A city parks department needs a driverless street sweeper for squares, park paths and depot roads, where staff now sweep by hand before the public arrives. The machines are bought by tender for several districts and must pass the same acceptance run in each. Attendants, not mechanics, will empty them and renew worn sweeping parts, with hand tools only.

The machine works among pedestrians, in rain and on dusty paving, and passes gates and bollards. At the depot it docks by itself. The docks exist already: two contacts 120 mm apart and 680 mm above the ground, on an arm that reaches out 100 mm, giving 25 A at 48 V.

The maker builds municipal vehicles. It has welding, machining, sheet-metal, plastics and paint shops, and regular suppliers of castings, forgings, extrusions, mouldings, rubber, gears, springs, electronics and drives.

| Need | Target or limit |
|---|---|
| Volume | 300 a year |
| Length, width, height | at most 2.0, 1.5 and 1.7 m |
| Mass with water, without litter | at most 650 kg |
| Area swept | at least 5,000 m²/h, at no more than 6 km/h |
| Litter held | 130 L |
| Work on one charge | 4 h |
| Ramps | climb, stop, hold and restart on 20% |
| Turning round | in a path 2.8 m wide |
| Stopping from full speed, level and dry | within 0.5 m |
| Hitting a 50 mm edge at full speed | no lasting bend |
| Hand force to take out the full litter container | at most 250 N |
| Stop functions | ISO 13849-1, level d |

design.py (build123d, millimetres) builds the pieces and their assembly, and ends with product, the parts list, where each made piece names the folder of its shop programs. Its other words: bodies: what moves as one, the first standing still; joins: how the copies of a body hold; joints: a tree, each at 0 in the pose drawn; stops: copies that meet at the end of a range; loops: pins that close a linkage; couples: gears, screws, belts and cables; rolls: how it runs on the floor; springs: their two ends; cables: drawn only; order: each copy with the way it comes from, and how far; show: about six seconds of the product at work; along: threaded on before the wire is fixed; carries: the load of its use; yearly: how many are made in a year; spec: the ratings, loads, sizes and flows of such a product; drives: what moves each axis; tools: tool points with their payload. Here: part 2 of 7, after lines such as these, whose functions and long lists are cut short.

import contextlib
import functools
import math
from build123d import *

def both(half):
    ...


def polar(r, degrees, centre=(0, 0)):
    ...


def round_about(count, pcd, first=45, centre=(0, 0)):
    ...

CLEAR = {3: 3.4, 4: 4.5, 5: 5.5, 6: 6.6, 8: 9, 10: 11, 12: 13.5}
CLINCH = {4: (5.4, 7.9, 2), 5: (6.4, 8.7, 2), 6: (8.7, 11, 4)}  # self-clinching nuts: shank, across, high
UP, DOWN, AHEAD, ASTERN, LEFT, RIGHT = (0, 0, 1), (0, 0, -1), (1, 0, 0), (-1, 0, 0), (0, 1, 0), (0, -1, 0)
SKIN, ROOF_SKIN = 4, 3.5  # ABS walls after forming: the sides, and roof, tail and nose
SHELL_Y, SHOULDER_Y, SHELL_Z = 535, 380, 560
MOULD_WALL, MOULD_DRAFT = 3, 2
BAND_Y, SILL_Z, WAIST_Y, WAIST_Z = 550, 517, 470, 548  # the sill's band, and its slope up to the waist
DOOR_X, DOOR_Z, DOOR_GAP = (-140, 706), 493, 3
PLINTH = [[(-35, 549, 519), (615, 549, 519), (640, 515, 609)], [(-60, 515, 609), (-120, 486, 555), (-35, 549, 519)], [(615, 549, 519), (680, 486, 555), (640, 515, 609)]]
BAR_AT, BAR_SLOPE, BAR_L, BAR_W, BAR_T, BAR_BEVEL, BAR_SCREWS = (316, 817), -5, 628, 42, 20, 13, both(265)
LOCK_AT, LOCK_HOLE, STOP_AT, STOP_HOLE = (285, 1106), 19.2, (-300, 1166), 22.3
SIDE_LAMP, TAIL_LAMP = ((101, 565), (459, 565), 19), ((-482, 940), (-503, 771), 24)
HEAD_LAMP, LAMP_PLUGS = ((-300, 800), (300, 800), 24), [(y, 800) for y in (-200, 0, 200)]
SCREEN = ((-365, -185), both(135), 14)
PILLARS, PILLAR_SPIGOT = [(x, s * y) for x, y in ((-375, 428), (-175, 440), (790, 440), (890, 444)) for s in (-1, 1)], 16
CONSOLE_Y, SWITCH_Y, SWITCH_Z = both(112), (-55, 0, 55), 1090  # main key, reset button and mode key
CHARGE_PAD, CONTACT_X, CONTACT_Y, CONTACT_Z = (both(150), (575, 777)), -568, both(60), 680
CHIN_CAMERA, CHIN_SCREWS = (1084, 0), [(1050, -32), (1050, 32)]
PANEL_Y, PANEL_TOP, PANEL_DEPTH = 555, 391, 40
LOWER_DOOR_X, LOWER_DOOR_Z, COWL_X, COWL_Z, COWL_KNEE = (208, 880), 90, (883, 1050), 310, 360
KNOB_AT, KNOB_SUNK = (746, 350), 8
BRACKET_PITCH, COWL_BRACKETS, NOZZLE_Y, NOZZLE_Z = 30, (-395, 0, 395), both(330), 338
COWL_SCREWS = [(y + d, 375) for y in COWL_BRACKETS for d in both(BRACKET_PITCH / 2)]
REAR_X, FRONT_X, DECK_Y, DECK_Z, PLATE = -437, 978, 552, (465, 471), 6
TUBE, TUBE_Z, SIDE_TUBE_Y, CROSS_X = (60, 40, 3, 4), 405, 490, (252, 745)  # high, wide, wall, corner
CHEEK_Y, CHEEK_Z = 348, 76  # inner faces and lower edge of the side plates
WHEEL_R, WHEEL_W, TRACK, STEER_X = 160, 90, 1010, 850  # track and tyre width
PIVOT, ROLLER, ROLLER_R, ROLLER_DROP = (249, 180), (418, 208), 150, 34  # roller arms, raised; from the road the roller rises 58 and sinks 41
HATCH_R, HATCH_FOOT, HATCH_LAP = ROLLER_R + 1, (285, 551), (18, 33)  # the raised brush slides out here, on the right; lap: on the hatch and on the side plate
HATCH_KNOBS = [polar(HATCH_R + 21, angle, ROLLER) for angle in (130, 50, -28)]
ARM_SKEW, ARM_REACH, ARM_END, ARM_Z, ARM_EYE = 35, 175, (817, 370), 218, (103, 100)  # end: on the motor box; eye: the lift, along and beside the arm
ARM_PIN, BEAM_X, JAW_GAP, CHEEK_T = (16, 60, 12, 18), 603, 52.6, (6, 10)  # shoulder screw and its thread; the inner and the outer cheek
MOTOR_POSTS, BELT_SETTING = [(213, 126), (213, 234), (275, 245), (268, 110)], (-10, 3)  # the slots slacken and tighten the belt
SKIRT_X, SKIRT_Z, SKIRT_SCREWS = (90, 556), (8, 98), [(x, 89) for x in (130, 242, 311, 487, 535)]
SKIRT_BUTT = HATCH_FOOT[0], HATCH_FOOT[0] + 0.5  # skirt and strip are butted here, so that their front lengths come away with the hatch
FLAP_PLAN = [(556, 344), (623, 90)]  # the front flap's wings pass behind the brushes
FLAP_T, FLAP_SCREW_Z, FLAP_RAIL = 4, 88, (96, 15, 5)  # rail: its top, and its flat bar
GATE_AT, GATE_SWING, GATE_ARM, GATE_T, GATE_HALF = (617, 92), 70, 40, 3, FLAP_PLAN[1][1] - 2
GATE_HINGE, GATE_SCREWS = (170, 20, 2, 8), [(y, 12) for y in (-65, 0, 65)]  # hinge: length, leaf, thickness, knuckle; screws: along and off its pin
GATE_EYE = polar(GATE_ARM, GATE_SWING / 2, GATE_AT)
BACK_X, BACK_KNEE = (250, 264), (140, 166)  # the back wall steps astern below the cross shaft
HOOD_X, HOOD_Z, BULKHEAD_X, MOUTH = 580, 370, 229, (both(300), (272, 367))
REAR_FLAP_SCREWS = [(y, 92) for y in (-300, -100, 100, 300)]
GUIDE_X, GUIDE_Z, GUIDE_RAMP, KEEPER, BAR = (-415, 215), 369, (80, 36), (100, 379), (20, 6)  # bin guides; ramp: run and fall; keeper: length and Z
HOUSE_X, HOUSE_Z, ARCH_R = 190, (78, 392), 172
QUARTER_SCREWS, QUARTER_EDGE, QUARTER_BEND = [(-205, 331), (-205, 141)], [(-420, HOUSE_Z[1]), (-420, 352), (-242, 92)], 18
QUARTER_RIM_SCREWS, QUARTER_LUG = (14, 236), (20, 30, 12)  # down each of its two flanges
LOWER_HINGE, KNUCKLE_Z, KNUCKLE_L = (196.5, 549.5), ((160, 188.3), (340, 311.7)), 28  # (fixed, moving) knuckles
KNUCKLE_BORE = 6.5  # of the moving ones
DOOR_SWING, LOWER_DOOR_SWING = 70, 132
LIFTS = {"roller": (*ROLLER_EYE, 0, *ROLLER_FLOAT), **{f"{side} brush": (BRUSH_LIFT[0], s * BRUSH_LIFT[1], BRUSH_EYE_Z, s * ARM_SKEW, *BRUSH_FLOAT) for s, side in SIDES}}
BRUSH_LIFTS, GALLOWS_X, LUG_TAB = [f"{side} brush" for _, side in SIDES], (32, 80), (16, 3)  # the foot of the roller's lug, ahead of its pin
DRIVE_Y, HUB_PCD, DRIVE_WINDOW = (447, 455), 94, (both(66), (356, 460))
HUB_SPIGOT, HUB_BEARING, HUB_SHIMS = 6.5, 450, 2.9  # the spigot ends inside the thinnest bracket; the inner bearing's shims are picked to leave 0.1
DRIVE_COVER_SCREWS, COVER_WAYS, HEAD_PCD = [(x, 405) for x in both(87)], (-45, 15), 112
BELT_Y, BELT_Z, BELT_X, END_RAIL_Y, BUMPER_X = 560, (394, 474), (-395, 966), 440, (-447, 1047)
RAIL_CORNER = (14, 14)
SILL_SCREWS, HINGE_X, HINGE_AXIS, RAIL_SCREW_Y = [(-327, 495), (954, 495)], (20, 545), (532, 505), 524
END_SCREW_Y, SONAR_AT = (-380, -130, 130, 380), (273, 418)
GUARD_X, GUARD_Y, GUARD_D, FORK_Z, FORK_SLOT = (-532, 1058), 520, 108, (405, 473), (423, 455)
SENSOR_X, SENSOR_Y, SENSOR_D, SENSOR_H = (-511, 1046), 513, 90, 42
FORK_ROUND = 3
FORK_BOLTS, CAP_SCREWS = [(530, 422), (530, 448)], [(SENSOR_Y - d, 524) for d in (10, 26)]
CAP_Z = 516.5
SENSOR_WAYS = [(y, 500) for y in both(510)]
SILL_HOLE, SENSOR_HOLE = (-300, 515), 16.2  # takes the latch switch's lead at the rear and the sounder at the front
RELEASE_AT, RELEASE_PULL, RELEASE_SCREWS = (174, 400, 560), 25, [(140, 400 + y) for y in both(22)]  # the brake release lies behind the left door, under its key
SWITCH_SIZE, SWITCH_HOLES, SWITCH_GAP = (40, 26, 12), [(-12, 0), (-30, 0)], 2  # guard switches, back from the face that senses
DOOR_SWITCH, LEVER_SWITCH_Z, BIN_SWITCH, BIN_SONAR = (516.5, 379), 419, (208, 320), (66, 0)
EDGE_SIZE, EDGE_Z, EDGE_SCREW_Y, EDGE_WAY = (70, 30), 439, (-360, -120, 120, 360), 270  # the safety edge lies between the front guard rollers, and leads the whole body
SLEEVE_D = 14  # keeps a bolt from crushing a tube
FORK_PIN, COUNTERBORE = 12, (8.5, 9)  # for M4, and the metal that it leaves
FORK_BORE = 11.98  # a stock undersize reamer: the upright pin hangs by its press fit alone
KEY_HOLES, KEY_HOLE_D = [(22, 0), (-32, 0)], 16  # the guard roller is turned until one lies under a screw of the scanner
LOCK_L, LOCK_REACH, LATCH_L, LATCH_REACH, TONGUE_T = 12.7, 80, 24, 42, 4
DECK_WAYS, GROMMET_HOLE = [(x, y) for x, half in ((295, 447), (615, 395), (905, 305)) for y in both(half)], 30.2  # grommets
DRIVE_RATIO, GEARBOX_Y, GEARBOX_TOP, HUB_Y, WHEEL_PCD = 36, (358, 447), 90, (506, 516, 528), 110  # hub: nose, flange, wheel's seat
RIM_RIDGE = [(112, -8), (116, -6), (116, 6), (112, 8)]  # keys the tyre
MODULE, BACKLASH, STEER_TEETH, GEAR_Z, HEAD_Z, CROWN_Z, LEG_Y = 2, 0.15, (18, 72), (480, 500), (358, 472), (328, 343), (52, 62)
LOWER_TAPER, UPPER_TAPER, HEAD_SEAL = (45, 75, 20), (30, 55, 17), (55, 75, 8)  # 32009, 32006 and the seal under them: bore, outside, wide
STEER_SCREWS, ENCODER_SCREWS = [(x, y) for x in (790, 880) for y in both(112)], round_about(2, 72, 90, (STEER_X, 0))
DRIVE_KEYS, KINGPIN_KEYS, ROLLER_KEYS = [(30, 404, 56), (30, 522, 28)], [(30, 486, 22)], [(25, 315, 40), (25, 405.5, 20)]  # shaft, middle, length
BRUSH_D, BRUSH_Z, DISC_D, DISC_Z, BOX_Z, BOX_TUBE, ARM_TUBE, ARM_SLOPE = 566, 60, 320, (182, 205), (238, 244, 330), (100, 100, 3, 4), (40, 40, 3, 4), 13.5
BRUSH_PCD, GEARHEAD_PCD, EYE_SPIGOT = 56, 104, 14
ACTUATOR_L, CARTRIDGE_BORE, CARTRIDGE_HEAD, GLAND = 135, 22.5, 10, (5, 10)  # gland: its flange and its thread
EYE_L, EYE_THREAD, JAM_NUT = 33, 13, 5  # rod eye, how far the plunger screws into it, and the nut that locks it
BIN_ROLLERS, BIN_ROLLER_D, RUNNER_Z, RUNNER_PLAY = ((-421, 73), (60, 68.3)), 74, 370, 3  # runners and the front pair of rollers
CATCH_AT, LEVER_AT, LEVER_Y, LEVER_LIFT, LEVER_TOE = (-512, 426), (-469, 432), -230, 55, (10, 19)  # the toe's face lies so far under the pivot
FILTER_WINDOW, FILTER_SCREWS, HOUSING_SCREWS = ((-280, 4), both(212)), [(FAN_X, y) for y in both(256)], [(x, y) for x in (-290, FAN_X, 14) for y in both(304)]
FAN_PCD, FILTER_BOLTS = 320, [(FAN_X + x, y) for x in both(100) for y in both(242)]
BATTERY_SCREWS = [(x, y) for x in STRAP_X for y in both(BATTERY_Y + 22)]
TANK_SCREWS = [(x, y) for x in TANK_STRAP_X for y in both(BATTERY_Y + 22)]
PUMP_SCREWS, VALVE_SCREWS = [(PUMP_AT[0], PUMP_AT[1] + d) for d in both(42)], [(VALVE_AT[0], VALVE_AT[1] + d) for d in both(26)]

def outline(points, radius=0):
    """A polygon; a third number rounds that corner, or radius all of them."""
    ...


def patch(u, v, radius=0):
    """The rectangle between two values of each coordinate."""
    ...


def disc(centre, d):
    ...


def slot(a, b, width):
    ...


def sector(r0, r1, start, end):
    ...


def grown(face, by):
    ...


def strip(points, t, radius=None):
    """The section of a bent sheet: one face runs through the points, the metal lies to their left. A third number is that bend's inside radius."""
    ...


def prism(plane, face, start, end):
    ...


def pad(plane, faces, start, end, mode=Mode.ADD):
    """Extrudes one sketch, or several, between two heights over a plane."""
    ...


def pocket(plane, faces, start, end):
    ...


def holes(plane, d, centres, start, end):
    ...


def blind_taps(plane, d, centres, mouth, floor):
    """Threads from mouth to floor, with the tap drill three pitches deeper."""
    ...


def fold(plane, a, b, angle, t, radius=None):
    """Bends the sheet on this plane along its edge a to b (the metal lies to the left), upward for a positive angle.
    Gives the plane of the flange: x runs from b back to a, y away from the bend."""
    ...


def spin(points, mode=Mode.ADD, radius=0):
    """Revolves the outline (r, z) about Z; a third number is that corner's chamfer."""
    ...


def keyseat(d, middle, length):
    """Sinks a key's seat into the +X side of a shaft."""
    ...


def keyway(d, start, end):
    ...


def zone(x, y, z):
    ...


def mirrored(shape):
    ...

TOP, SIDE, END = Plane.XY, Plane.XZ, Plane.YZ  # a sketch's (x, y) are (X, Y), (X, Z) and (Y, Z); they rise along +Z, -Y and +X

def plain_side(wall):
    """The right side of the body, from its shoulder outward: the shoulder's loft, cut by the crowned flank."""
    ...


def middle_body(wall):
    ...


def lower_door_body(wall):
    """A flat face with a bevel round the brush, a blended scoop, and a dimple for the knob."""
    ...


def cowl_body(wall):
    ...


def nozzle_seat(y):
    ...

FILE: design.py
@functools.cache
def make_right_lower_door():
    with BuildPart() as door:
        add(lower_door_body(0) & zone(LOWER_DOOR_X, (PANEL_DEPTH - PANEL_Y, -600), (LOWER_DOOR_Z, PANEL_TOP)))
        add(lower_door_body(SKIN), mode=Mode.SUBTRACT)
        holes(SIDE, LOCK_HOLE, [KNOB_AT], 500, 600)
    return door.part


def make_left_lower_door():
    return mirrored(make_right_lower_door())


def make_front_cowl():
    with BuildPart() as cowl:
        add(cowl_body(0) & zone((COWL_X[0], 1100), both(600), (COWL_Z, PANEL_TOP)))
        add(cowl_body(SKIN), mode=Mode.SUBTRACT)
        holes(END, CLEAR[6], COWL_SCREWS, 1000, 1100)
        for y in NOZZLE_Y:
            holes(nozzle_seat(y), 10.2, [(0, 0)], -10, 10)
    return cowl.part


def make_door_bar():
    """A faceted bar with pointed ends; it stands on z = 0."""
    tip, side = BAR_L / 2, BAR_W / 2
    with BuildPart() as bar:
        pad(TOP, outline([(-tip, 0), (26 - tip, -side), (tip - 26, -side), (tip, 0), (tip - 26, side), (26 - tip, side)]), 0, BAR_T)
        chamfer(bar.edges().group_by(Axis.Z)[-1], BAR_BEVEL)
        blind_taps(TOP, 6, [(x, 0) for x in BAR_SCREWS], 0, 12)
    return bar.part


def make_side_lamp():
    """About its middle, with the lens on the plinth's slope."""
    (a, _), (b, _), wide = SIDE_LAMP
    lean = (PLINTH[0][0][1] - PLINTH[0][2][1]) / (PLINTH[0][2][2] - PLINTH[0][0][2])
    with BuildPart() as lamp:
        pad(SIDE, slot(((a - b) / 2, 0), ((b - a) / 2, 0), wide - 0.4), -12, 8)
        split(bisect_by=Plane((0, -1, 0), z_dir=(0, -1, lean)), keep=Keep.BOTTOM)
    return lamp.part


def lens(body, plane, face, out):
    """A flush fitting that follows the skin, 1 proud and 12 deep."""
    with BuildPart() as fitting:
        add(prism(plane, grown(face, -0.2), *out) & Pos(plane.z_dir) * body)
        add(Pos(plane.z_dir * -12) * body, mode=Mode.SUBTRACT)
    return fitting.part


@functools.cache
def make_right_tail_lamp():
    return lens(plain_side(0), SIDE, slot(*TAIL_LAMP), (SHOULDER_Y + 10, 600))


def make_left_tail_lamp():
    return mirrored(make_right_tail_lamp())


def make_head_lamp():
    with BuildPart() as lamp:
        add(prism(END, slot(*HEAD_LAMP), 1000, 1200) & Pos(5, 0, 0) * middle_body(0))
        add(middle_body(0), mode=Mode.SUBTRACT)
        add([lens(middle_body(0), END, disc(plug, 10), (1000, 1200)) for plug in LAMP_PLUGS])
    return lamp.part


def make_touch_screen():
    return lens(middle_body(0), TOP, patch(*SCREEN), (1100, 1300))


def switch_seat(y):
    return Plane((-508, y, SWITCH_Z), x_dir=(0.45, 0, 0.9), z_dir=(-0.9, 0, 0.45))


def drafted(plan, profile, base, wall):
    """A moulding on the tail: its outline seen from astern, drawn in by the draft from x = base, and cut to its profile."""
    with BuildPart() as body:
        extrude(END.offset(base) * grown(plan, -wall), 110, dir=ASTERN, taper=MOULD_DRAFT)
        pad(SIDE, grown(outline(profile), -wall), -200, 200, Mode.INTERSECT)
    return body.part


def console_body(wall):
    return drafted(patch(CONSOLE_Y, (1000, 1200)), [(-470, 1050), (-519, 1072, 6), (-485, 1137, 12), (-462, 1149, 12), (-410, 1151), (-410, 1050)], -420, wall)


def console_holes():
    return [(switch_seat(y), 16, [(0, 0)], 12, -3) for y in SWITCH_Y]


def make_console():
    with BuildPart() as console:
        add(console_body(0) - console_body(MOULD_WALL))
        add(middle_body(0), mode=Mode.SUBTRACT)
        for row in console_holes():
            holes(*row)
    return console.part


def make_key_switch():
    with BuildPart() as switch:
        spin([(0, -9), (8, -9), (8, 1.5), (11, 1.5), (11, 7, 1), (0, 7)])
        pad(TOP, patch(both(8), both(2), 1.5), 7, 22)
    return switch.part


def make_reset_button():
    with BuildPart() as button:
        spin([(0, -9), (8, -9), (8, 1.5), (11, 1.5), (11, 5, 1), (7, 5), (7, 7, 1), (0, 7)])
    return button.part


def bezel_body(wall):
    return drafted(patch(*CHARGE_PAD, 25), [(-510, 560), (-545, 560), (CONTACT_X, 610, 80), (CONTACT_X, 725, 500), (-562, 790), (-510, 790)], -520, wall)


def make_charge_bezel():
    with BuildPart() as bezel:
        add(bezel_body(0) - bezel_body(MOULD_WALL))
        add(middle_body(0), mode=Mode.SUBTRACT)
        holes(END, 14, [(y, CONTACT_Z) for y in CONTACT_Y], -600, -500)
    return bezel.part


def make_charging_contact():
    with BuildPart() as contact:
        pad(TOP, patch(both(35), both(18), 6), 0, 3)
        spin([(0, -28), (7, -28, 1), (7, 0), (0, 0)])
    return contact.part


def make_stop_button():
    with BuildPart() as button:
        spin([(0, -40), (10, -40), (10, -14), (11, -14), (11, 0), (14, 0), (14, 5), (10, 7), (10, 11), (17, 14), (17, 22, 3), (0, 22)])
    return button.part


def make_chin_camera():
    with BuildPart() as camera:
        pad(SIDE, outline([(-62, 0), (17, 0), (16, -8), (4, -21), (-62, -21)], 1.5), -50, 50)
        holes(TOP, 5, [(x - CHIN_CAMERA[0], y) for x, y in CHIN_SCREWS], -11, 0)
    return camera.part


# ---------------------------------------------------------------- chassis
def bracket_screws():
    return [(x - math.copysign(BRACKET_PITCH, x), RAIL_SCREW_Y) for x, _ in SILL_SCREWS]


def hinge_screws():
    return [(x + d, RAIL_SCREW_Y) for x in HINGE_X for d in both(22)]


def end_tube_x():
    return REAR_X + TUBE[1] / 2, FRONT_X - TUBE[1] / 2


def tube_section(high, wide, wall, corner):
    return patch(both(high / 2), both(wide / 2), corner) - patch(both(high / 2 - wall), both(wide / 2 - wall), corner - wall)


def cut_tube(section, length):
    """Lies along Z about its middle, its height along X."""
    with BuildPart() as tube:
        pad(TOP, tube_section(*section).face(), *both(length / 2))
    return tube.part


def make_side_tube():
    return cut_tube(TUBE, FRONT_X - REAR_X - 2 * TUBE[1])


def make_cross_tube():
    return cut_tube(TUBE, 2 * SIDE_TUBE_Y - TUBE[1])


def make_end_tube():
    with BuildPart() as tube:
        add(cut_tube(TUBE, 2 * BAND_Y))
        holes(SIDE, SLEEVE_D + 0.2, [(z - TUBE_Z - TUBE[0] / 2, s * y) for y, z in FORK_BOLTS for s in (-1, 1)], -30, 30)
        holes(END, 7, [(0, y) for y in END_SCREW_Y], TUBE[0] / 2 - 5, TUBE[0] / 2)
    return tube.part


def spacer(bore, d, length, edge=0.5):
    with BuildPart() as sleeve:
        spin([(bore / 2, 0), (d / 2, 0, edge), (d / 2, length, edge), (bore / 2, length)])
    return sleeve.part


def make_sleeve():
    return spacer(CLEAR[8], SLEEVE_D, TUBE[1], 0.8)


def side_plate(opening, screws):
    notches = [p for x in CROSS_X for p in ((x - 20.2, DECK_Z[0]), (x - 20.2, TUBE_Z), (x + 20.2, TUBE_Z), (x + 20.2, DECK_Z[0]))]
    with BuildPart() as plate:
        pad(SIDE, outline([(REAR_X, TUBE_Z), (REAR_X + 40.2, TUBE_Z), (REAR_X + 40.2, DECK_Z[0]), *notches, (FRONT_X - 40, DECK_Z[0]), (FRONT_X - 40, 395), (780, 385, 40),
                           (623, 260, 40), (623, 128, 10), (SKIRT_X[1], CHEEK_Z, 10), (-255, CHEEK_Z, 10), (REAR_X, 345, 10)]), 0, PLATE)
        pocket(SIDE, opening, 0, PLATE)
        holes(SIDE, 24, [PIVOT], 0, PLATE)
        holes(SIDE, 6, screws, 0, PLATE)
    return plate.part


def shaft_way():
    return slot((ROLLER[0] - 5, 0), (ROLLER[0] - 5, ROLLER[1]), 50)


def hatch_shape(out, foot):
    """The brush's circle, run out to the side plate's lower edge."""
    rear, front = HATCH_FOOT
    return ((disc(ROLLER, 2 * (HATCH_R + out)) + patch((rear - out, front + out), (0, ROLLER[1]))) & patch((0, 2 * ROLLER[0]), (foot, 2 * ROLLER[1]))).face()


def skirt_screws(ahead):
    return [p for p in SKIRT_SCREWS if (p[0] > SKIRT_BUTT[0]) == ahead]


def make_right_side_plate():
    with BuildPart() as plate:
        add(side_plate(hatch_shape(0, 0), HATCH_KNOBS + skirt_screws(False)))
        holes(SIDE, 12.2, [BIN_SWITCH], 0, PLATE)
    return plate.part


def make_left_side_plate():
    return side_plate(shaft_way(), MOTOR_POSTS + SKIRT_SCREWS)


def make_hatch():
    with BuildPart() as hatch:
        pad(SIDE, hatch_shape(-1, CHEEK_Z), 0, PLATE)
        pocket(SIDE, shaft_way(), 0, PLATE)
        holes(SIDE, 6, skirt_screws(True), 0, PLATE)
    return hatch.part


def make_hatch_rim():
    """Notched for the cross shaft's bush."""
    inner, outer = HATCH_R - HATCH_LAP[0], HATCH_R + HATCH_LAP[1]
    with BuildPart() as rim:
        pad(SIDE, disc(ROLLER, 2 * outer), 0, 2)
        pocket(SIDE, [disc(ROLLER, 2 * inner), patch((0, 2 * ROLLER[0]), (0, SKIRT_Z[1] + 2)), slot(PIVOT, (PIVOT[0] - 40, PIVOT[1]), 34)], 0, 2)
        holes(SIDE, CLEAR[6], HATCH_KNOBS, 0, 2)
    return rim.part


def make_bulkhead():
    with BuildPart() as wall:
        pad(END, patch(both(CHEEK_Y), (235, DECK_Z[0] - 6)), BULKHEAD_X, BULKHEAD_X + 3)
        pocket(END, patch(*MOUTH, 8), BULKHEAD_X, BULKHEAD_X + 3)
    return wall.part


def make_hood():
    """The curved wall that carries the litter over the roller."""
    with BuildPart() as hood:
        pad(SIDE, strip([(BULKHEAD_X + 3, HOOD_Z), (HOOD_X, HOOD_Z, 160), (HOOD_X, 99)], 3), *both(CHEEK_Y))
    return hood.part


def make_chamber_back():
    (foot, head), sill = BACK_X, MOUTH[1][0] - 1
    with BuildPart() as wall:
        pad(SIDE, strip([(foot, CHEEK_Z), *zip(BACK_X, BACK_KNEE), (head, sill), (BULKHEAD_X + 3, sill)], 3), *both(CHEEK_Y))
        holes(END, CLEAR[5], REAR_FLAP_SCREWS, foot - 3, foot)
    return wall.part


def wing_half():
    return math.dist(*FLAP_PLAN) / 2


def wing_seat(s):
    """The rear face of a wing's rail: x runs along, y up and z astern."""
    a, b = (Vector(p) for p in FLAP_PLAN)
    astern = Vector(b.Y - a.Y, s * (a.X - b.X))
    return Plane(((a.X + b.X) / 2, s * (a.Y + b.Y) / 2, 0), x_dir=Vector(UP).cross(astern), z_dir=astern)


def wing_screws():
    return [(x, FLAP_SCREW_Z) for x in both(round(0.6 * wing_half()))]


def make_flap_rail():
    top, high, t = FLAP_RAIL
    with BuildPart() as rail:
        pad(TOP, patch(both(wing_half() - 1), (top - high, top)), -t, 0)
        holes(TOP, 5, wing_screws(), -t, 0)
    return rail.part


def hinge_seats(shelf):
    """The screws of the gate's hinge: (X, Y) in the shelf, or (Y, Z) in the gate."""
    return [(GATE_AT[0] - off, y) if shelf else (y, GATE_AT[1] - off) for y, off in GATE_SCREWS]


def make_flap_shelf():
    (x, y), end, low = FLAP_PLAN[1], 265, FLAP_RAIL[0]
    with BuildPart() as shelf:
        pad(TOP, outline([(HOOD_X, -end), (HOOD_X + 5, -end), (x + 8, -y - 2, 20), (x + 8, y + 2, 20), (HOOD_X + 5, end), (HOOD_X, end)]), low, low + 3)
        holes(TOP, CLEAR[5], hinge_seats(True), low, low + 3)
    return shelf.part


def make_wing_flap():
    with BuildPart() as flap:
        pad(TOP, patch(both(wing_half() - 1), (SKIRT_Z[0], FLAP_RAIL[0] - 1), 3), 0, FLAP_T)
        holes(TOP, CLEAR[5], wing_screws(), 0, FLAP_T)
    return flap.part


def make_wing_flap_strip():
    with BuildPart() as bar:
        pad(TOP, patch(both(wing_half() - 10), (FLAP_RAIL[0] - FLAP_RAIL[1], FLAP_RAIL[0] - 1), 3), 0, 2)
        holes(TOP, CLEAR[5], wing_screws(), 0, 2)
    return bar.part


def gate_faces():
    """The X of the front flap's rear face, and of the gate that clamps it."""
    rear = GATE_AT[0] + GATE_HINGE[3] / 2
    return rear, rear + FLAP_T


def make_front_flap():
    with BuildPart() as flap:
        pad(END, patch(both(GATE_HALF), (SKIRT_Z[0], FLAP_RAIL[0] - 1), 3), *gate_faces())
        holes(END, CLEAR[5], hinge_seats(False), *gate_faces())
    return flap.part


def make_flap_gate():
    """Clamps the front flap to its hinge; its left end is bent ahead as the lever."""
    face, t, (x, z), low, high = END.offset(gate_faces()[1]), GATE_T, GATE_EYE, GATE_AT[1] - GATE_HINGE[1], GATE_AT[1] + 2
    bend, root = GATE_HALF - 2 * t, gate_faces()[1] + 2 * t
    lever = [(root, high), (root, low), (x - 2, low, 12), (x + 16, z + 13, 12), (x - 13, z + 13, 12), (x - 13, high, 2)]
    with BuildPart() as gate:
        pad(face, patch((-GATE_HALF, bend), (low, high)), 0, t)
        pad(fold(face, (bend, low), (bend, high), 90, t), outline([(high - v, u - root, *r) for u, v, *r in lever]), 0, t)
        holes(face, CLEAR[5], hinge_seats(False), 0, t)
        holes(SIDE, 8.2, [GATE_EYE], -GATE_HALF, t - GATE_HALF)
    return gate.part


def hinge_half(fixed):
    """About its pin. The fixed leaf lies astern under the shelf, the other hangs."""
    length, leaf, t, d = GATE_HINGE
    knuckles = [(length * (k / 5 - 0.5), length * (k / 5 - 0.3)) for k in range(5)]
    with BuildPart() as half:
        pad(SIDE, [disc((0, 0), d), patch((-leaf, 0), (d / 2 - t, d / 2)) if fixed else patch((d / 2 - t, d / 2), (-leaf, 0))], *both(length / 2))
        for start, end in knuckles[fixed::2]:
            holes(SIDE, d + 0.4, [(0, 0)], start - 0.1, end + 0.1)
        pad(SIDE, disc((0, 0), 4 if fixed else 4.1), *both(length / 2), Mode.ADD if fixed else Mode.SUBTRACT)
        holes(TOP if fixed else END, CLEAR[5], [(-off, y) if fixed else (y, -off) for y, off in GATE_SCREWS], 0, d)
    return half.part


def gate_top():
    """The Z of the upper eye of the gate's actuator."""
    return GATE_EYE[1] + EYE_L + ACTUATOR_L


def make_flap_lug():
    """Stands on the brush beam."""
    (x, _), z, foot = GATE_EYE, gate_top(), ARM_Z + TUBE[0] / 2
    with BuildPart() as lug:
        pad(SIDE, outline([(BEAM_X - 16, foot), (BEAM_X + 16, foot), (x + 14, z - 12, 12), (x + 14, z + 14, 12), (BEAM_X + 4, z + 14, 20)]), 0, PLATE)
        holes(SIDE, 8.2, [(x, z)], 0, PLATE)
    return lug.part


def make_rear_flap():
    with BuildPart() as flap:
        pad(END, patch(both(CHEEK_Y - 6), (SKIRT_Z[0], 104), 3), BACK_X[0] - 7, BACK_X[0] - 3)
        holes(END, CLEAR[5], REAR_FLAP_SCREWS, BACK_X[0] - 7, BACK_X[0] - 3)
    return flap.part


def make_rear_flap_strip():
    with BuildPart() as bar:
        pad(END, patch(both(CHEEK_Y - 6), (82, 102), 3), BACK_X[0] - 10, BACK_X[0] - 7)
        holes(END, CLEAR[5], REAR_FLAP_SCREWS, BACK_X[0] - 10, BACK_X[0] - 7)
    return bar.part


def arm_relief():
    return patch((ROLLER[0] - 50, ROLLER[0] + 50), (90, 110), 6)


def skirt(x, ahead):
    with BuildPart() as rubber:
        pad(SIDE, patch(x, SKIRT_Z, 2), 0, 4)
        pocket(SIDE, [arm_relief(), *[slot((u, z - 22), (u, z), 7) for u, z in skirt_screws(ahead)]], 0, 4)
    return rubber.part


def make_side_skirt():
    return skirt((SKIRT_BUTT[1], SKIRT_X[1]), True)


def make_skirt_tail():
    return skirt((SKIRT_X[0], SKIRT_BUTT[0]), False)


def make_skirt_strip():
    x, rear, front = ROLLER[0], SKIRT_BUTT[1], SKIRT_X[1] - 6
    with BuildPart() as bar:
        pad(SIDE, outline([(rear, 80), (x - 26, 80), (x - 14, 70), (x + 14, 70), (x + 26, 80), (front, 80), (front, SKIRT_Z[1]), (rear, SKIRT_Z[1])], 3), 0, 3)
        pocket(SIDE, arm_relief(), 0, 3)
        holes(SIDE, CLEAR[6], skirt_screws(True), 0, 3)
    return bar.part


def make_skirt_tail_strip():
    with BuildPart() as bar:
        pad(SIDE, patch((SKIRT_X[0], SKIRT_BUTT[0]), (80, SKIRT_Z[1]), 3), 0, 3)
        holes(SIDE, CLEAR[6], skirt_screws(False), 0, 3)
    return bar.part


def guide_line():
    (rear, front), (run, fall) = GUIDE_X, GUIDE_RAMP
    return [(front, GUIDE_Z), (rear + run, GUIDE_Z), (rear, GUIDE_Z - fall)]


def make_bin_guide():
    """Its ramp lifts the bin off its rollers."""
    with BuildPart() as bar:
        pad(SIDE, strip(guide_line(), BAR[1], 10), *both(BAR[0] / 2))
    return bar.part


def make_slide_tape():
    with BuildPart() as tape:
        pad(SIDE, strip(guide_line()[::-1], RUNNER_Z - GUIDE_Z, 10 + BAR[1]), *both(9.5))
    return tape.part


def make_side_tape():
    """Guides the bin's runner sideways. It is picked from 1 to 5 thick, to suit the welded frame and bin and leave 0.5 a side."""
    with BuildPart() as tape:
        pad(SIDE, patch((GUIDE_X[0] + GUIDE_RAMP[0], GUIDE_X[1]), (RUNNER_Z + 0.5, KEEPER[1] - 0.5)), 0, RUNNER_PLAY - 0.5)
    return tape.part


def make_bin_keeper():
    """Holds the bin's nose down."""
    with BuildPart() as bar:
        pad(END, patch(both(BAR[0] / 2), (0, BAR[1])), GUIDE_X[1] - KEEPER[0], GUIDE_X[1])
    return bar.part


def make_wheel_bracket():
    """About the axle, for the left side. It reaches up to the deck, which takes the wheel's overhang off the side plate."""
    with BuildPart() as bracket:
        pad(TOP, strip([(-70, CHEEK_Y + PLATE), (-70, DRIVE_Y[0]), (70, DRIVE_Y[0]), (70, CHEEK_Y + PLATE)], 8, 10), -75, DECK_Z[0] - WHEEL_R)
        holes(SIDE, 72.4, [(0, 0)], -460, -440)
        holes(SIDE, CLEAR[10], round_about(4, HUB_PCD), -460, -440)
    return bracket.part


def make_wheel_house():
    """For the right side; its face is the arch panel."""
    flat, deep, (low, high) = HOUSE_X - 4, PANEL_Y - 4 - CHEEK_Y - PLATE, HOUSE_Z
    face = SIDE.offset(PANEL_Y - 2)
    with BuildPart() as house:
        pad(face, patch(both(flat), HOUSE_Z), 0, 2)
        pocket(face, slot((0, 0), (0, WHEEL_R), 2 * ARCH_R), 0, 2)
        pad(fold(face, (flat, low), (flat, high), -90, 2), outline([(0, 0), (high - low, 0), (high - low, 30), (high - low - 26, deep), (0, deep)]), 0, 2)
        pad(fold(face, (-flat, high), (-flat, low), -90, 2), outline([(0, 0), (high - low, 0), (high - low, deep), (26, deep), (0, 30)]), 0, 2)
    return house.part


def make_panel_strip():
    with BuildPart() as bar:
        pad(SIDE, patch((-222, -HOUSE_X), (110, 362)), 0, PLATE)
        holes(SIDE, 6, QUARTER_SCREWS, 0, PLATE)
    return bar.part


def quarter_seats(s):
    """Inside the quarter panel's two flanges, at their screws: z points out, x away from the side plate."""
    seats = []
    for a, b, far in zip(QUARTER_EDGE, QUARTER_EDGE[1:], QUARTER_RIM_SCREWS):
        way = Vector(b[0] - a[0], 0, b[1] - a[1]).normalized()
        out = Vector(way.Z, 0, -way.X)
        seats.append(Plane(Vector(a[0], s * (CHEEK_Y + PLATE + QUARTER_LUG[1] / 2), a[1]) + way * far + out * QUARTER_BEND, x_dir=(0, s, 0), z_dir=out))
    return seats


def make_panel_lug():
    wide, long, t = QUARTER_LUG
    with BuildPart() as lug:
        pad(TOP, patch(both(long / 2), both(wide / 2)), -t, 0)
        holes(TOP, 6, [(0, 0)], -t, 0)
    return lug.part


@functools.cache
def make_right_quarter_panel():
    face, (top, knee, foot) = SIDE.offset(PANEL_Y - 2), QUARTER_EDGE
    deep, slope = PANEL_Y - 20 - CHEEK_Y - PLATE - 3, math.dist(knee, foot)
    with BuildPart() as panel:
        pad(face, outline([top, knee, foot, (-HOUSE_X - 2, foot[1]), (-HOUSE_X - 2, top[1])]), 0, 2)
        pad(fold(face, top, knee, -90, 2, QUARTER_BEND), patch((0, top[1] - knee[1]), (0, deep)), 0, 2)
        start = tuple(Vector(knee) + (Vector(foot) - Vector(knee)) * 3 / slope)[:2]
        pad(fold(face, start, foot, -90, 2, QUARTER_BEND), patch((0, slope - 3), (0, deep)), 0, 2)
        holes(face, CLEAR[6], QUARTER_SCREWS, 0, 2)
        for plane in quarter_seats(-1):
            holes(plane, CLEAR[6], [(0, 0)], -1, 3)
    return panel.part


def make_left_quarter_panel():
    return mirrored(make_right_quarter_panel())


def make_fixed_knuckle():
    with BuildPart() as knuckle:
        spin([(3, 0, 0.3), (6.5, 0, 1), (6.5, KNUCKLE_L, 1), (3, KNUCKLE_L, 0.3)])
    return knuckle.part


def make_door_knuckle():
    """Its bore clears the free end of the coiled pin, which springs tight in the fixed knuckle."""
    with BuildPart() as knuckle:
        spin([(KNUCKLE_BORE / 2, 0, 0.3), (6, 0, 1), (6, KNUCKLE_L, 1), (KNUCKLE_BORE / 2, KNUCKLE_L, 0.3)])
    return knuckle.part


def make_hinge_strip():
    x = LOWER_HINGE[0] + 6
    tabs = [p for _, z in KNUCKLE_Z for p in ((x + 2, z + 1), (x, z + 1), (x, z + KNUCKLE_L - 1), (x + 2, z + KNUCKLE_L - 1))]
    with BuildPart() as bar:
        pad(SIDE, outline([(x + 2, LOWER_DOOR_Z), *tabs, (x + 2, PANEL_TOP), (260, PANEL_TOP, 5), (260, LOWER_DOOR_Z, 5)]), 0, 3)
    return bar.part


def make_striker():
    """For the left side: the lower door shuts against its nose, and the latch's tongue turns into its slot, before the guard switch."""
    (y, z), nose, wall = DOOR_SWITCH, PANEL_Y - SKIN - 0.1, 511
    with BuildPart() as striker:
        pad(END, outline([(474, TUBE_Z), (532, TUBE_Z, 3), (532, 391), (nose, 391), (nose, 384), (529, 384), (529, 378), (523, 378), (523, 394, 1), (wall, 394, 1), (wall, z - 10, 3), (474, z - 10, 3)]), *both(PLATE / 2))
        holes(END, 4, [(y + back, z) for back, _ in SWITCH_HOLES], *both(PLATE / 2))
    return striker.part


def make_guard_switch():
    """Lies on z = 0 and senses metal ahead of x = 0."""
    long, wide, high = SWITCH_SIZE
    with BuildPart() as switch:
        pad(TOP, patch((-long, 0), both(wide / 2), 2), 0, high)
        holes(TOP, CLEAR[4], SWITCH_HOLES, 0, high)
    return switch.part


def make_bin_switch():
    """Senses metal under z = 0."""
    with BuildPart() as switch:
        spin([(0, 0), (6, 0, 0.6), (6, 45), (4, 45), (4, 52), (0, 52)])
    return switch.part


def make_head_plate():
    with BuildPart() as plate:
        pad(TOP, patch((CROSS_X[1] - 12, FRONT_X - 8), both(110), 10), TUBE_Z - 10, TUBE_Z)
        holes(TOP, 68.4, [(STEER_X, 0)], 0, 500)
        holes(TOP, 10, round_about(4, HEAD_PCD, 45, (STEER_X, 0)), 0, 500)
    return plate.part


def lift_frame(name):
    """On the ground under a lift, with its pins along y."""
    x, y, _, skew, *_ = LIFTS[name]
    return Pos(x, y, 0) * Rot(0, 0, skew)


def lift_eyes(name):
    """The Z of a lift's lower and upper eye. At the top of its float the jam nut stays 1 under the gland."""
    _, _, low, _, travel, tube = LIFTS[name]
    return low, low + EYE_L + JAM_NUT + travel + 1 + GLAND[0] + tube + ACTUATOR_L


def lift_window(name):
    half = [(8.1, -15.1), (8.1, -8.5), (22, -8.5, 4), (22, 46, 4)]
    return lift_frame(name) * outline([(s * u, math.copysign(1, LIFTS[name][1]) * v, *r) for s in (-1, 1) for u, v, *r in half[::s]])


def roller_windows():
    """For the roller's spring tube, and for the tab of its lug."""
    middle, half = sum(GALLOWS_X) / 2, LUG_TAB[0] / 2 + 0.1
    return [lift_frame("roller") * face for face in (patch((-19, GALLOWS_X[0] - 2), (-19, 42), 6), patch((middle - half, middle + half), (-15.2, -8.8)))]


def sonar_screws():
    return [(BIN_SONAR[0], BIN_SONAR[1] + y) for y in both(31)]


def make_deck():
    mirror_y = lambda points: [(x, s * y) for x, y in points for s in (-1, 1)]
    with BuildPart() as deck:
        pad(TOP, patch((REAR_X, FRONT_X), both(DECK_Y), 3), *DECK_Z)
        pocket(TOP, [patch(*FILTER_WINDOW, 15), *[patch(DRIVE_WINDOW[0], [s * y for y in DRIVE_WINDOW[1]], 4) for s in (-1, 1)], *map(lift_window, BRUSH_LIFTS), *roller_windows(), disc((STEER_X, 0), 70)], *DECK_Z)
        holes(TOP, GROMMET_HOLE, DECK_WAYS, *DECK_Z)
        holes(TOP, PILLAR_SPIGOT + 0.2, PILLARS, *DECK_Z)
        holes(TOP, CLEAR[6], mirror_y(bracket_screws()), *DECK_Z)
        holes(TOP, 6, [(x, y) for x in end_tube_x() for y in END_SCREW_Y] + mirror_y(DRIVE_COVER_SCREWS + hinge_screws()) + HOUSING_SCREWS + FILTER_SCREWS + BATTERY_SCREWS + TANK_SCREWS + PUMP_SCREWS + VALVE_SCREWS, *DECK_Z)
        holes(TOP, 6, STEER_SCREWS + foot_screws() + FILTER_BOLTS + RELEASE_SCREWS, *DECK_Z)
        holes(TOP, 18.2, [BIN_SONAR], *DECK_Z)
        holes(TOP, CLEAR[3], sonar_screws(), *DECK_Z)
    return deck.part

def make_pillar():
    """Its spigot goes through the deck, and the shell's screw comes up through both."""
    high, r = WAIST_Z - DECK_Z[1], PILLAR_SPIGOT / 2
    with BuildPart() as pillar:
        spin([(CLEAR[8] / 2, -PLATE), (r, -PLATE, 0.5), (r, 0), (11, 0), (11, high, 0.5), (CLEAR[8] / 2, high)])
    return pillar.part


def lug_foot(x, foot):
    """A lug's lower edge between two values of x, with the tab that stands in a notch."""
    (wide, deep), middle = LUG_TAB, sum(x) / 2
    return [(x[0], foot), (middle - wide / 2, foot), (middle - wide / 2, foot - deep), (middle + wide / 2, foot - deep), (middle + wide / 2, foot), (x[1], foot)]


def make_lift_lug():
    """About its pin."""
    with BuildPart() as lug:
        pad(SIDE, outline([*lug_foot(both(18), DECK_Z[1] - lift_eyes("left brush")[1]), (14, 14, 12), (-14, 14, 12)]), 0, PLATE)
        holes(SIDE, 8.2, [(0, 0)], 0, PLATE)
    return lug.part


def make_roller_lug():
    """About its pin; it stands ahead of the actuator, and reaches over it."""
    rear, front = GALLOWS_X
    with BuildPart() as lug:
        pad(SIDE, outline([*lug_foot(GALLOWS_X, DECK_Z[1] - lift_eyes("roller")[1]), (front - 16, 14, 25), (-14, 14, 12), (-14, -14, 12), (rear, -24, 12)]), 0, PLATE)
        holes(SIDE, 8.2, [(0, 0)], 0, PLATE)
    return lug.part


def eye_pin(spigot, collar=0.8, r=7, peg=4.03):
    """Its spigot is plug welded from behind, with 309L wire; it carries a roller or an eye of 10."""
    end = collar + 16.4
    with BuildPart() as pin:
        spin([(0, -spigot), (peg, -spigot, 0.4), (peg, 0), (r, 0), (r, collar), (4.97, collar), (4.97, end, 0.5), (0, end)])
        blind_taps(TOP, 5, [(0, 0)], end, end - 11)
    return pin.part


def make_stub_pin():
    return eye_pin(3)


def make_through_pin():
    return eye_pin(ARM_TUBE[0] - 1, ARM_EYE[1] - ARM_TUBE[0] / 2 - 8.2, 8, EYE_SPIGOT / 2 - 0.05)


def make_drive_cover():
    middle = DRIVE_COVER_SCREWS[0][1]
    with BuildPart() as cover:
        pad(TOP, patch(both(98), both(60), 8), 0, 3)
        holes(TOP, CLEAR[6], [(x, y - middle) for x, y in DRIVE_COVER_SCREWS], 0, 3)
        holes(TOP, GROMMET_HOLE, [(x, 0) for x in COVER_WAYS], 0, 3)
    return cover.part


# ---------------------------------------------------------------- beltline and sills
def side_rail():
    rear, low, (long, high) = BELT_X[0], BELT_Z[0], RAIL_CORNER
    with BuildPart() as rail:
        pad(END, strip([(46 - BELT_Y, BELT_Z[1]), (-BELT_Y, BELT_Z[1]), (-BELT_Y, BELT_Z[0]), (20 - BELT_Y, BELT_Z[0])], 3), *BELT_X)
        pocket(SIDE, outline([(rear, low), (rear + long, low), (rear + long, low + 6), (rear, low + high)]), 500, 600)
        holes(TOP, CLEAR[6], [(x, -y) for x, y in bracket_screws() + hinge_screws()], 460, 480)
        holes(SIDE, 18.2, [SONAR_AT], 550, 570)
        holes(SIDE, CLEAR[3], [(SONAR_AT[0] + d, SONAR_AT[1]) for d in both(31)], 550, 570)
    return rail.part


def make_right_rail():
    return side_rail()


def make_left_rail():
    return mirrored(side_rail())


def make_front_rail():
    x = BUMPER_X[1]
    with BuildPart() as rail:
        pad(SIDE, strip([(x - 38, BELT_Z[0]), (x, BELT_Z[0]), (x, BELT_Z[1]), (FRONT_X - 34, BELT_Z[1])], 3), *both(END_RAIL_Y))
        holes(TOP, CLEAR[6], [(end_tube_x()[1], y) for y in END_SCREW_Y], 460, 480)
        holes(END, CLEAR[5], [(y, EDGE_Z) for y in EDGE_SCREW_Y], x - 3, x)
        holes(END, 14, [(EDGE_WAY, EDGE_Z)], x - 3, x)
    return rail.part


def make_rear_rail():
    x = BUMPER_X[0]
    with BuildPart() as rail:
        pad(SIDE, strip([(REAR_X + 34, BELT_Z[1]), (x, BELT_Z[1]), (x, TUBE_Z + 1)], 3), *both(END_RAIL_Y))
        holes(TOP, CLEAR[6], [(end_tube_x()[0], y) for y in END_SCREW_Y], 460, 480)
        pocket(END, patch((LEVER_Y + 0.9, LEVER_Y + PLATE + 1.1), (LEVER_AT[1] - 8.1, LEVER_AT[1] + 8.1)), x, x + 3)
        holes(lever_switch(), CLINCH[4][0], SWITCH_HOLES, -3, 0)
    return rail.part


def lever_switch():
    """On the rear rail, facing the toe of the shut lever."""
    return Plane((BUMPER_X[0], LEVER_Y - 15 - SWITCH_GAP, LEVER_SWITCH_Z), x_dir=LEFT, z_dir=ASTERN)


def sill():
    run = Vector(BAND_Y - WAIST_Y, WAIST_Z - SILL_Z) * 0.93
    with BuildPart() as sill:
        pad(END, strip([(run.X - BAND_Y, SILL_Z + run.Y), (-BAND_Y, SILL_Z, 7), (-BAND_Y, BELT_Z[1]), (36 - BAND_Y, BELT_Z[1])], 2), REAR_X + 2.5, FRONT_X - 2.5)
        pocket(SIDE, patch((DOOR_X[0] - DOOR_GAP / 2, DOOR_X[1] + DOOR_GAP / 2), (DOOR_Z - DOOR_GAP, 600), 3), 400, 600)
        holes(TOP, CLEAR[6], [(x, -y) for x, y in bracket_screws() + hinge_screws()], 470, 480)
        holes(SIDE, CLEAR[6], SILL_SCREWS, 540, 560)
    return sill.part


def make_right_sill():
    return sill()


def make_left_sill():
    return mirrored(sill())


def make_end_sill():
    """As at the rear, with its outer face on x = 0."""
    face, low = Plane((0, 0, 0), x_dir=LEFT, z_dir=AHEAD), BELT_Z[1] + 4
    half = [(END_RAIL_Y, low), (END_RAIL_Y, low + 3), (END_RAIL_Y + 4, low + 3), (END_RAIL_Y + 4, low - 3.5), (BAND_Y, low - 3.5), (BAND_Y, SILL_Z, 8), (WAIST_Y + 2, WAIST_Z - 0.8)]
    with BuildPart() as sill:
        pad(face, outline(half + [(-p[0], *p[1:]) for p in half[::-1]]), 0, 2)
        pad(fold(face, (-END_RAIL_Y, low), (END_RAIL_Y, low), 90, 2), patch((0, 2 * END_RAIL_Y), (0, 28)), 0, 2)
        holes(TOP, CLEAR[6], [(TUBE[1] / 2, y) for y in END_SCREW_Y], 470, 480)
        holes(face, CLEAR[4], [(s * y, z) for y, z in CAP_SCREWS for s in (-1, 1)], 0, 2)
        holes(face, SENSOR_HOLE, SENSOR_WAYS, 0, 2)
        holes(face, STOP_HOLE, [SILL_HOLE], 0, 2)
    return sill.part


def make_panel_bracket():
    """Its upright's outer face is y = 0, its foot's z = 0."""
    with BuildPart() as bracket:
        pad(END, strip([(0, 28), (0, 0), (34, 0)], 4), *both(BRACKET_PITCH / 2 + 10))
        holes(SIDE, CLINCH[6][0], [(x, 19) for x in both(BRACKET_PITCH / 2)], -5, 1)
        holes(TOP, CLINCH[6][0], [(x, 24) for x in both(BRACKET_PITCH / 2)], -1, 5)
    return bracket.part


def fork_back(end):
    """The faces that sit on the end tube: its x, and the tongue's y."""
    return (2 * end - 1) * ((REAR_X, FRONT_X)[end] - GUARD_X[end]), 33


def fork_gap():
    return patch((-GUARD_D / 2 - 8, 70), both((FORK_SLOT[1] - FORK_SLOT[0]) / 2), 10.5)


def corner_fork(end):
    """About the guard roller's axis and the slot's middle, for the left side at the front and the right side at the rear; +x points away from the chassis."""
    out = 2 * end - 1
    (back, seat_y), (low, high) = fork_back(end), [z - sum(FORK_Z) / 2 for z in FORK_Z]
    tongue = out * (BELT_X[end] - GUARD_X[end]) + 2
    with BuildPart() as fork:
        pad(TOP, outline([(back, -64), (back + 18, -64, 8), (-8, -38, 20), (38, -38, 37), (38, 38, 37), (-30, 38, 20), (-62, 46, 20), (tongue, 46, 4), (tongue, seat_y), (back, seat_y)]), low, high)
        fillet([edge for k in (0, -1) for edge in fork.faces().sort_by()[k].edges() if abs(edge.center().X - back) > 0.01 and abs(edge.center().Y - seat_y) > 0.01], FORK_ROUND)
        pocket(SIDE, fork_gap(), -80, 80)
        holes(TOP, FORK_BORE, [(0, 0)], low, high)
        blind_taps(END, 8, [(y - GUARD_Y, z - sum(FORK_Z) / 2) for y, z in FORK_BOLTS], back, back + 13)
        holes(TOP, COUNTERBORE[0], sensor_seats(end), low, high - COUNTERBORE[1])
        holes(TOP, CLEAR[4], sensor_seats(end), low, high)
    return fork.part


def sensor_seats(end):
    return [((2 * end - 1) * (SENSOR_X[end] - GUARD_X[end]), SENSOR_Y - GUARD_Y + d) for d in both(20)]


def make_rear_left_fork():
    return mirrored(corner_fork(0))


def make_rear_right_fork():
    return corner_fork(0)


def make_front_left_fork():
    return corner_fork(1)


def make_front_right_fork():
    return mirrored(corner_fork(1))


def make_guard_roller():
    half = (FORK_SLOT[1] - FORK_SLOT[0]) / 2 - 0.2
    with BuildPart() as roller:
        revolve(SIDE * outline([(6.1, -half), (12, -half), (14, 2 - half), (GUARD_D / 2, 2 - half, 12), (GUARD_D / 2, half - 2, 12), (14, half - 2), (12, half), (6.1, half)]), Axis.Z)
        holes(TOP, KEY_HOLE_D, KEY_HOLES, -half, half)
    return roller.part


def make_corner_sensor():
    with BuildPart() as sensor:
        spin([(0, 0), (SENSOR_D / 2, 0, 1), (SENSOR_D / 2, 22, 2), (SENSOR_D / 2 - 4, 22), (SENSOR_D / 2 - 4, SENSOR_H, 2), (0, SENSOR_H)])
        holes(TOP, 4, [(0, y) for y in both(20)], 0, 9)
    return sensor.part


def cap_back(end):
    return (1 - 2 * end) * (SENSOR_X[end] - (REAR_X, FRONT_X)[end])


def cap_screws():
    return [(s * (y - SENSOR_Y), z) for y, z in CAP_SCREWS for s in (-1, 1)]


def cap_body(end, wall):
    """About the sensor's axis; +x points away from the chassis."""
    back, sections = cap_back(end), [(0, 50.3, 47.3), (9 - 0.6 * wall, 50, 47), (20 - wall, 22 + wall, 34 + 0.4 * wall), (29.5 - wall, wall - 22, 20 + 0.7 * wall)]
    plan = lambda rear, tip, half: outline([(rear, -half), (tip, -half, half - 1), (tip, half, half - 1), (rear, half)])
    with BuildPart() as body:
        loft([TOP.offset(CAP_Z + z) * plan(back + wall + z / 50, tip - wall, half - wall) for z, tip, half in sections], ruled=True)
    return body.part


def corner_cap(end):
    with BuildPart() as cap:
        add(cap_body(end, 0) - cap_body(end, MOULD_WALL))
        holes(END, CLEAR[4], cap_screws(), cap_back(end), cap_back(end) + MOULD_WALL + 1)
    return cap.part


def make_rear_corner_cap():
    return corner_cap(0)


def make_front_corner_cap():
    return corner_cap(1)


def make_sonar():
    with BuildPart() as sonar:
        pad(TOP, slot((-31, 0), (31, 0), 22), -6, 0)
        spin([(0, -20), (9, -20), (9, 4, 1), (5, 4), (5, 3), (0, 3)])
        holes(TOP, 3, [(x, 0) for x in both(31)], -6, 0)
    return sonar.part


# ---------------------------------------------------------------- door hinges and locks
def make_hinge_foot():
    """About its pin, for the right side."""
    with BuildPart() as foot:
        pad(TOP, patch(both(30), (0, 22), 2), -29, -24)
        for x in ((-16, -12), (12, 16)):
            pad(END, outline([(-8, -8, 7.5), (15, -8, 3), (15, -25), (22, -25), (22, 15, 8), (-8, 15, 7.5)]), *x)
        pad(END, [sector(8.3, 15, 0, 75), disc((0, 0), 6)], -12, 12)
        holes(TOP, CLEAR[6], [(x, HINGE_AXIS[0] - RAIL_SCREW_Y) for x in both(22)], -29, -24)
    return foot.part


def make_hinge_leaf():
    (_, y0, z0), _, (_, y1, z1) = PLINTH[0]
    face = Plane((0, HINGE_AXIS[0] - y0, z0 - HINGE_AXIS[1]), x_dir=AHEAD, z_dir=(0, z0 - z1, y0 - y1))
    with BuildPart() as leaf:
        pad(END, [disc((0, 0), 16), sector(7, 13, 255, 360 - DOOR_SWING), outline([polar(7, 75), polar(24, 75), (2, 44), (-5, 24), polar(7, 130)])], *both(11.8))
        pad(face, patch(both(35), (8, 75), 5), -SKIN - 3.5, -SKIN)
        holes(END, 6.1, [(0, 0)], -12, 12)
    return leaf.part


def lock_barrel(length):
    with BuildPart() as barrel:
        spin([(6.1, -length), (9.5, -length, 0.5), (9.5, 0), (13, 0), (13, 4, 2), (6.1, 4)])
    return barrel.part


def lock_spindle(length):
    with BuildPart() as spindle:
        spin([(0, -length - 1), (6, -length - 1), (6, 4.1), (8, 4.1), (8, 6, 0.6), (0, 6)])
        pad(TOP, patch(both(4), both(4), 1), -length - 0.8 - TONGUE_T, -length - 1)
        holes(TOP, 5, [(0, 0)], -length - 0.8 - TONGUE_T, 7 - length)
    return spindle.part


def make_lock_barrel():
    return lock_barrel(LOCK_L)


def make_lock_plug():
    with BuildPart() as plug:
        add(lock_spindle(LOCK_L))
        pocket(TOP, patch(both(0.8), both(4.5)), 1, 6)
    return plug.part


def make_latch_barrel():
    return lock_barrel(LATCH_L)


def make_latch_knob():
    with BuildPart() as knob:
        add(lock_spindle(LATCH_L))
        spin([(0, 6), (8, 6), (14, 11), (14, 19, 1.5), (4, 19), (4, 18), (0, 18)])
        holes(TOP, 7, round_about(7, 29, 0), 7, 20)
    return knob.part


def tongue(length):
    with BuildPart() as bar:
        pad(TOP, outline([(-13, -16, 10), (length, -9, 8), (length, 9, 8), (-13, 16, 10)]), -TONGUE_T, 0)
        pocket(TOP, patch(both(4.1), both(4.1), 0.5), -TONGUE_T, 0)
    return bar.part


def make_lock_tongue():
    return tongue(LOCK_REACH)


def make_latch_tongue():
    return tongue(LATCH_REACH)


# ---------------------------------------------------------------- wheels and their drives
def notches(depth, wide):
    return [Rot(0, 0, 22.5 * k + 6) * outline([(WHEEL_R - depth, -wide / 3), (WHEEL_R + 2, -wide / 1.7), (WHEEL_R + 2, wide / 1.7), (WHEEL_R - depth, wide / 3)]) for k in range(16)]


def tyre():
    half = WHEEL_W / 2
    with BuildPart() as tyre:
        revolve(SIDE * outline([(112, 4 - half), (116, -half), (140, -half), (142, 2 - half), (WHEEL_R, 6 - half, 10), (WHEEL_R, half - 6, 10), (142, half - 2), (140, half), (116, half), (112, half - 4), *RIM_RIDGE[::-1]]), Axis.Z)
        for way in (-1, 1):
            pocket(TOP, notches(15, 23), way * 9, way * half)
    return tyre.part


def make_rear_tyre():
    return tyre()


def make_rear_rim():
    seat = HUB_Y[2] - TRACK / 2
    with BuildPart() as rim:
        spin([(30.2, seat), (78, seat), (90, seat + 8), (104, seat + 8), (104, -42), (112, -42), *RIM_RIDGE, (112, 43), (100, 43), (97, 40), (88, 40), (76, seat + 6), (36, seat + 6), (35, seat + 9), (30.2, seat + 9)])
        holes(TOP, CLEAR[12], round_about(6, WHEEL_PCD, 30), 0, 45)
    return rim.part


def make_front_tyre():
    return tyre()


def make_front_rim():
    with BuildPart() as rim:
        spin([(22, -30), (25.99, -30), (25.99, -45, 0.5), (36, -45, 2), (38, -7), (104, -5), (104, -43), (112, -43), *RIM_RIDGE, (112, 43), (104, 43), (104, 5), (38, 7), (36, 45, 2), (25.99, 45, 0.5), (25.99, 30), (22, 30)])
        pocket(TOP, [sector(48, 102, 90 * k + 8, 90 * k + 76) for k in range(4)], -10, 10)
    return rim.part


def make_hub_housing():
    """Along the axle, z counted as y; the bearings go in from the gearbox's side, the seal from the wheel's."""
    outer, nose = DRIVE_Y[1], HUB_Y[0]
    inner = outer - HUB_SPIGOT
    with BuildPart() as housing:
        spin([(30.99, inner, 0.5), (36, inner, 0.5), (36, outer), (58, outer, 0.5), (58, outer + 10, 0.5), (37, outer + 10), (37, nose + 9, 1), (27.48, nose + 9, 0.5), (27.48, nose + 2), (24.5, nose + 2), (24.5, nose + 0.5), (28, nose + 0.5), (28, nose), (30.99, nose)])
        holes(TOP, CLEAR[10], round_about(4, HUB_PCD), outer, outer + 10)
    return housing.part


def make_drive_shaft():
    with BuildPart() as shaft:
        spin([(0, GEARBOX_Y[0] + 8), (14.985, GEARBOX_Y[0] + 8, 1), (14.985, HUB_BEARING - 3), (15.005, HUB_BEARING - 1), (15.005, HUB_BEARING + 16), (18, HUB_BEARING + 16, 0.5), (18, 490, 0.5), (15.005, 490), (15.005, 506), (14.985, 508),
              (14.985, 538, 0.5), (9.2, 538), (9.2, 541), (10, 541), (10, 555, 0.8), (0, 555)])
        for key in DRIVE_KEYS:
            keyseat(*key)
    return shaft.part


def make_wheel_hub():
    nose, back, seat = HUB_Y
    with BuildPart() as hub:
        spin([(15, nose, 0.5), (20, nose, 1), (20, back), (68, back, 1), (68, seat, 1), (30, seat), (30, 539, 1), (15, 539, 0.5)])
        keyway(30, nose, 540)
        holes(TOP, 12, round_about(6, WHEEL_PCD, 30), back, seat)
    return hub.part


def motor_axis():
    return sum(GEARBOX_Y) / 2


def make_gearbox_case():
    """Along the axle, z counted as y; +x is up."""
    (inner, outer), middle = GEARBOX_Y, motor_axis()
    with BuildPart() as case:
        pad(TOP, outline([(-60, -58, 25), (70, -58, 10), (70, 58, 10), (-60, 58, 25)]), inner, outer)
        pad(END, patch(both(42), (middle - 42, middle + 42), 6), 70, GEARBOX_TOP)
        holes(TOP, 104, [(0, 0)], middle - 26.1, middle - 10.9)
        holes(TOP, 45.4, [(0, 0)], inner, outer)
        holes(TOP, 54, [(0, 0)], outer - 2, outer)
        holes(END, 22, [(0, middle)], 24, GEARBOX_TOP)
        holes(END, 30.4, [(0, middle)], GEARBOX_TOP - 39.1, GEARBOX_TOP)
        holes(END, 70.2, [(0, middle)], GEARBOX_TOP - 4, GEARBOX_TOP)
        holes(TOP, 10, round_about(4, HUB_PCD), outer - 14, outer)
        holes(END, 6, round_about(4, 90, 45, (0, middle)), GEARBOX_TOP - 12, GEARBOX_TOP)
    return case.part


def make_gearbox_output():
    (inner, outer), middle = GEARBOX_Y, motor_axis()
    with BuildPart() as sleeve:
        spin([(15, inner + 1), (22.5, inner + 1), (22.5, middle - 26), (50, middle - 26), (50, middle - 11), (22.5, middle - 11), (22.5, outer - 2.5), (15, outer - 2.5, 0.5)])
        keyway(30, inner, outer)
    return sleeve.part


def make_gearbox_input():
    """Hangs under the motor's flange at z = 0."""
    with BuildPart() as pinion:
        spin([(0, -64), (10, -64, 1), (10, -39), (15, -39), (15, -5), (7, -5, 0.5), (7, -34), (0, -34)])
        keyway(14, -34, -5)
    return pinion.part


def motor_shaft(out, seat, rotor_d, rotor, tail):
    """A rotor on its keyed shaft of 14, which stands out under the flange at z = 0."""
    with BuildPart() as shaft:
        spin([(0, -out), (6.99, -out, 0.5), (6.99, -seat), (8.5, -seat), (8.5, rotor[0]), (rotor_d / 2, rotor[0]), (rotor_d / 2, rotor[1]), (6, rotor[1]), (6, tail), (0, tail)])
        keyseat(14, 10 - out, 18)
    return shaft.part


def make_drive_motor():
    with BuildPart() as motor:
        pad(TOP, patch(both(40), both(40), 5), 0, 115)
        holes(TOP, 22, round_about(4, 97), 8, 115)
        pad(TOP, patch((-60, -38), both(16), 3), 60, 85)
        spin([(0, -3), (35, -3), (35, 0), (0, 0)])
        spin([(0, -3), (8.7, -3), (8.7, 14), (22, 14), (22, 100), (6.2, 100), (6.2, 115), (0, 115)], Mode.SUBTRACT)
        holes(TOP, CLEAR[6], round_about(4, 90), 0, 8)
    return motor.part


def make_drive_rotor():
    return motor_shaft(32, 5, 43, (14.3, 99.7), 165)


def make_drive_brake():
    """Closed by its springs; a Bowden cable pulls the lever to open it."""
    with BuildPart() as brake:
        spin([(6.2, 115), (37, 115), (37, 152, 2), (6.2, 152)])
        pad(SIDE, outline([(36, 130), (48, 130, 4), (48, 190), (44, 190), (44, 135), (36, 135)]), -5, 5)
    return brake.part


def make_drive_encoder():
    with BuildPart() as encoder:
        spin([(6.2, 152), (30, 152), (30, 174, 3), (0, 174), (0, 166), (6.2, 166)])
    return encoder.part


def make_release_barrel():
    """Pulls both brakes' cables; its switch opens the stop circuit. z = 0 is its bracket's front face."""
    with BuildPart() as barrel:
        spin([(0, -60), (11, -60, 1), (11, 0), (15, 0), (15, 5, 1), (5.1, 5), (5.1, -8), (8.1, -8), (8.1, -14 - RELEASE_PULL), (0, -14 - RELEASE_PULL)])
    return barrel.part


def make_release_handle():
    with BuildPart() as handle:
        spin([(0, -14 - RELEASE_PULL), (8, -14 - RELEASE_PULL), (8, -8 - RELEASE_PULL), (5, -8 - RELEASE_PULL), (5, 26), (0, 26)])
        pad(TOP, slot((-30, 0), (30, 0), 16), 24, 36)
    return handle.part


def make_release_bracket():
    (x, y, z), low = RELEASE_AT, DECK_Z[1]
    with BuildPart() as bracket:
        pad(SIDE, strip([(RELEASE_SCREWS[0][0] - 14, low), (x, low), (x, z + 24)], 4), -y - 35, 35 - y)
        holes(END, STOP_HOLE, [(y, z)], x - 4, x)
        holes(TOP, CLEAR[6], RELEASE_SCREWS, low, low + 4)
    return bracket.part


def make_sounder():
    with BuildPart() as sounder:
        spin([(0, -26), (11, -26, 1), (11, 0), (15, 0), (15, 12, 2), (0, 12)])
        holes(TOP, 2, round_about(6, 14), 10, 12)
    return sounder.part


def make_safety_edge():
    """A switching rubber profile in its carrier rail, whose back is x = 0."""
    deep, high = EDGE_SIZE
    with BuildPart() as edge:
        pad(SIDE, outline([(0, -high / 2), (deep, -high / 2, 14), (deep, high / 2, 14), (0, high / 2)]), *both(END_RAIL_Y - 2))
        pocket(SIDE, patch((12, deep - 4), both(high / 2 - 4), 10), *both(END_RAIL_Y - 8))
        holes(END, 5, [(y, 0) for y in EDGE_SCREW_Y], 0, 9)
    return edge.part


# ---------------------------------------------------------------- steering
def make_fork_crown():
    with BuildPart() as crown:
        pad(TOP, patch(both(62), both(LEG_Y[1] + 6), 8), *CROWN_Z)
        holes(TOP, LOWER_TAPER[0] + 0.3, [(0, 0)], *CROWN_Z)
    return crown.part
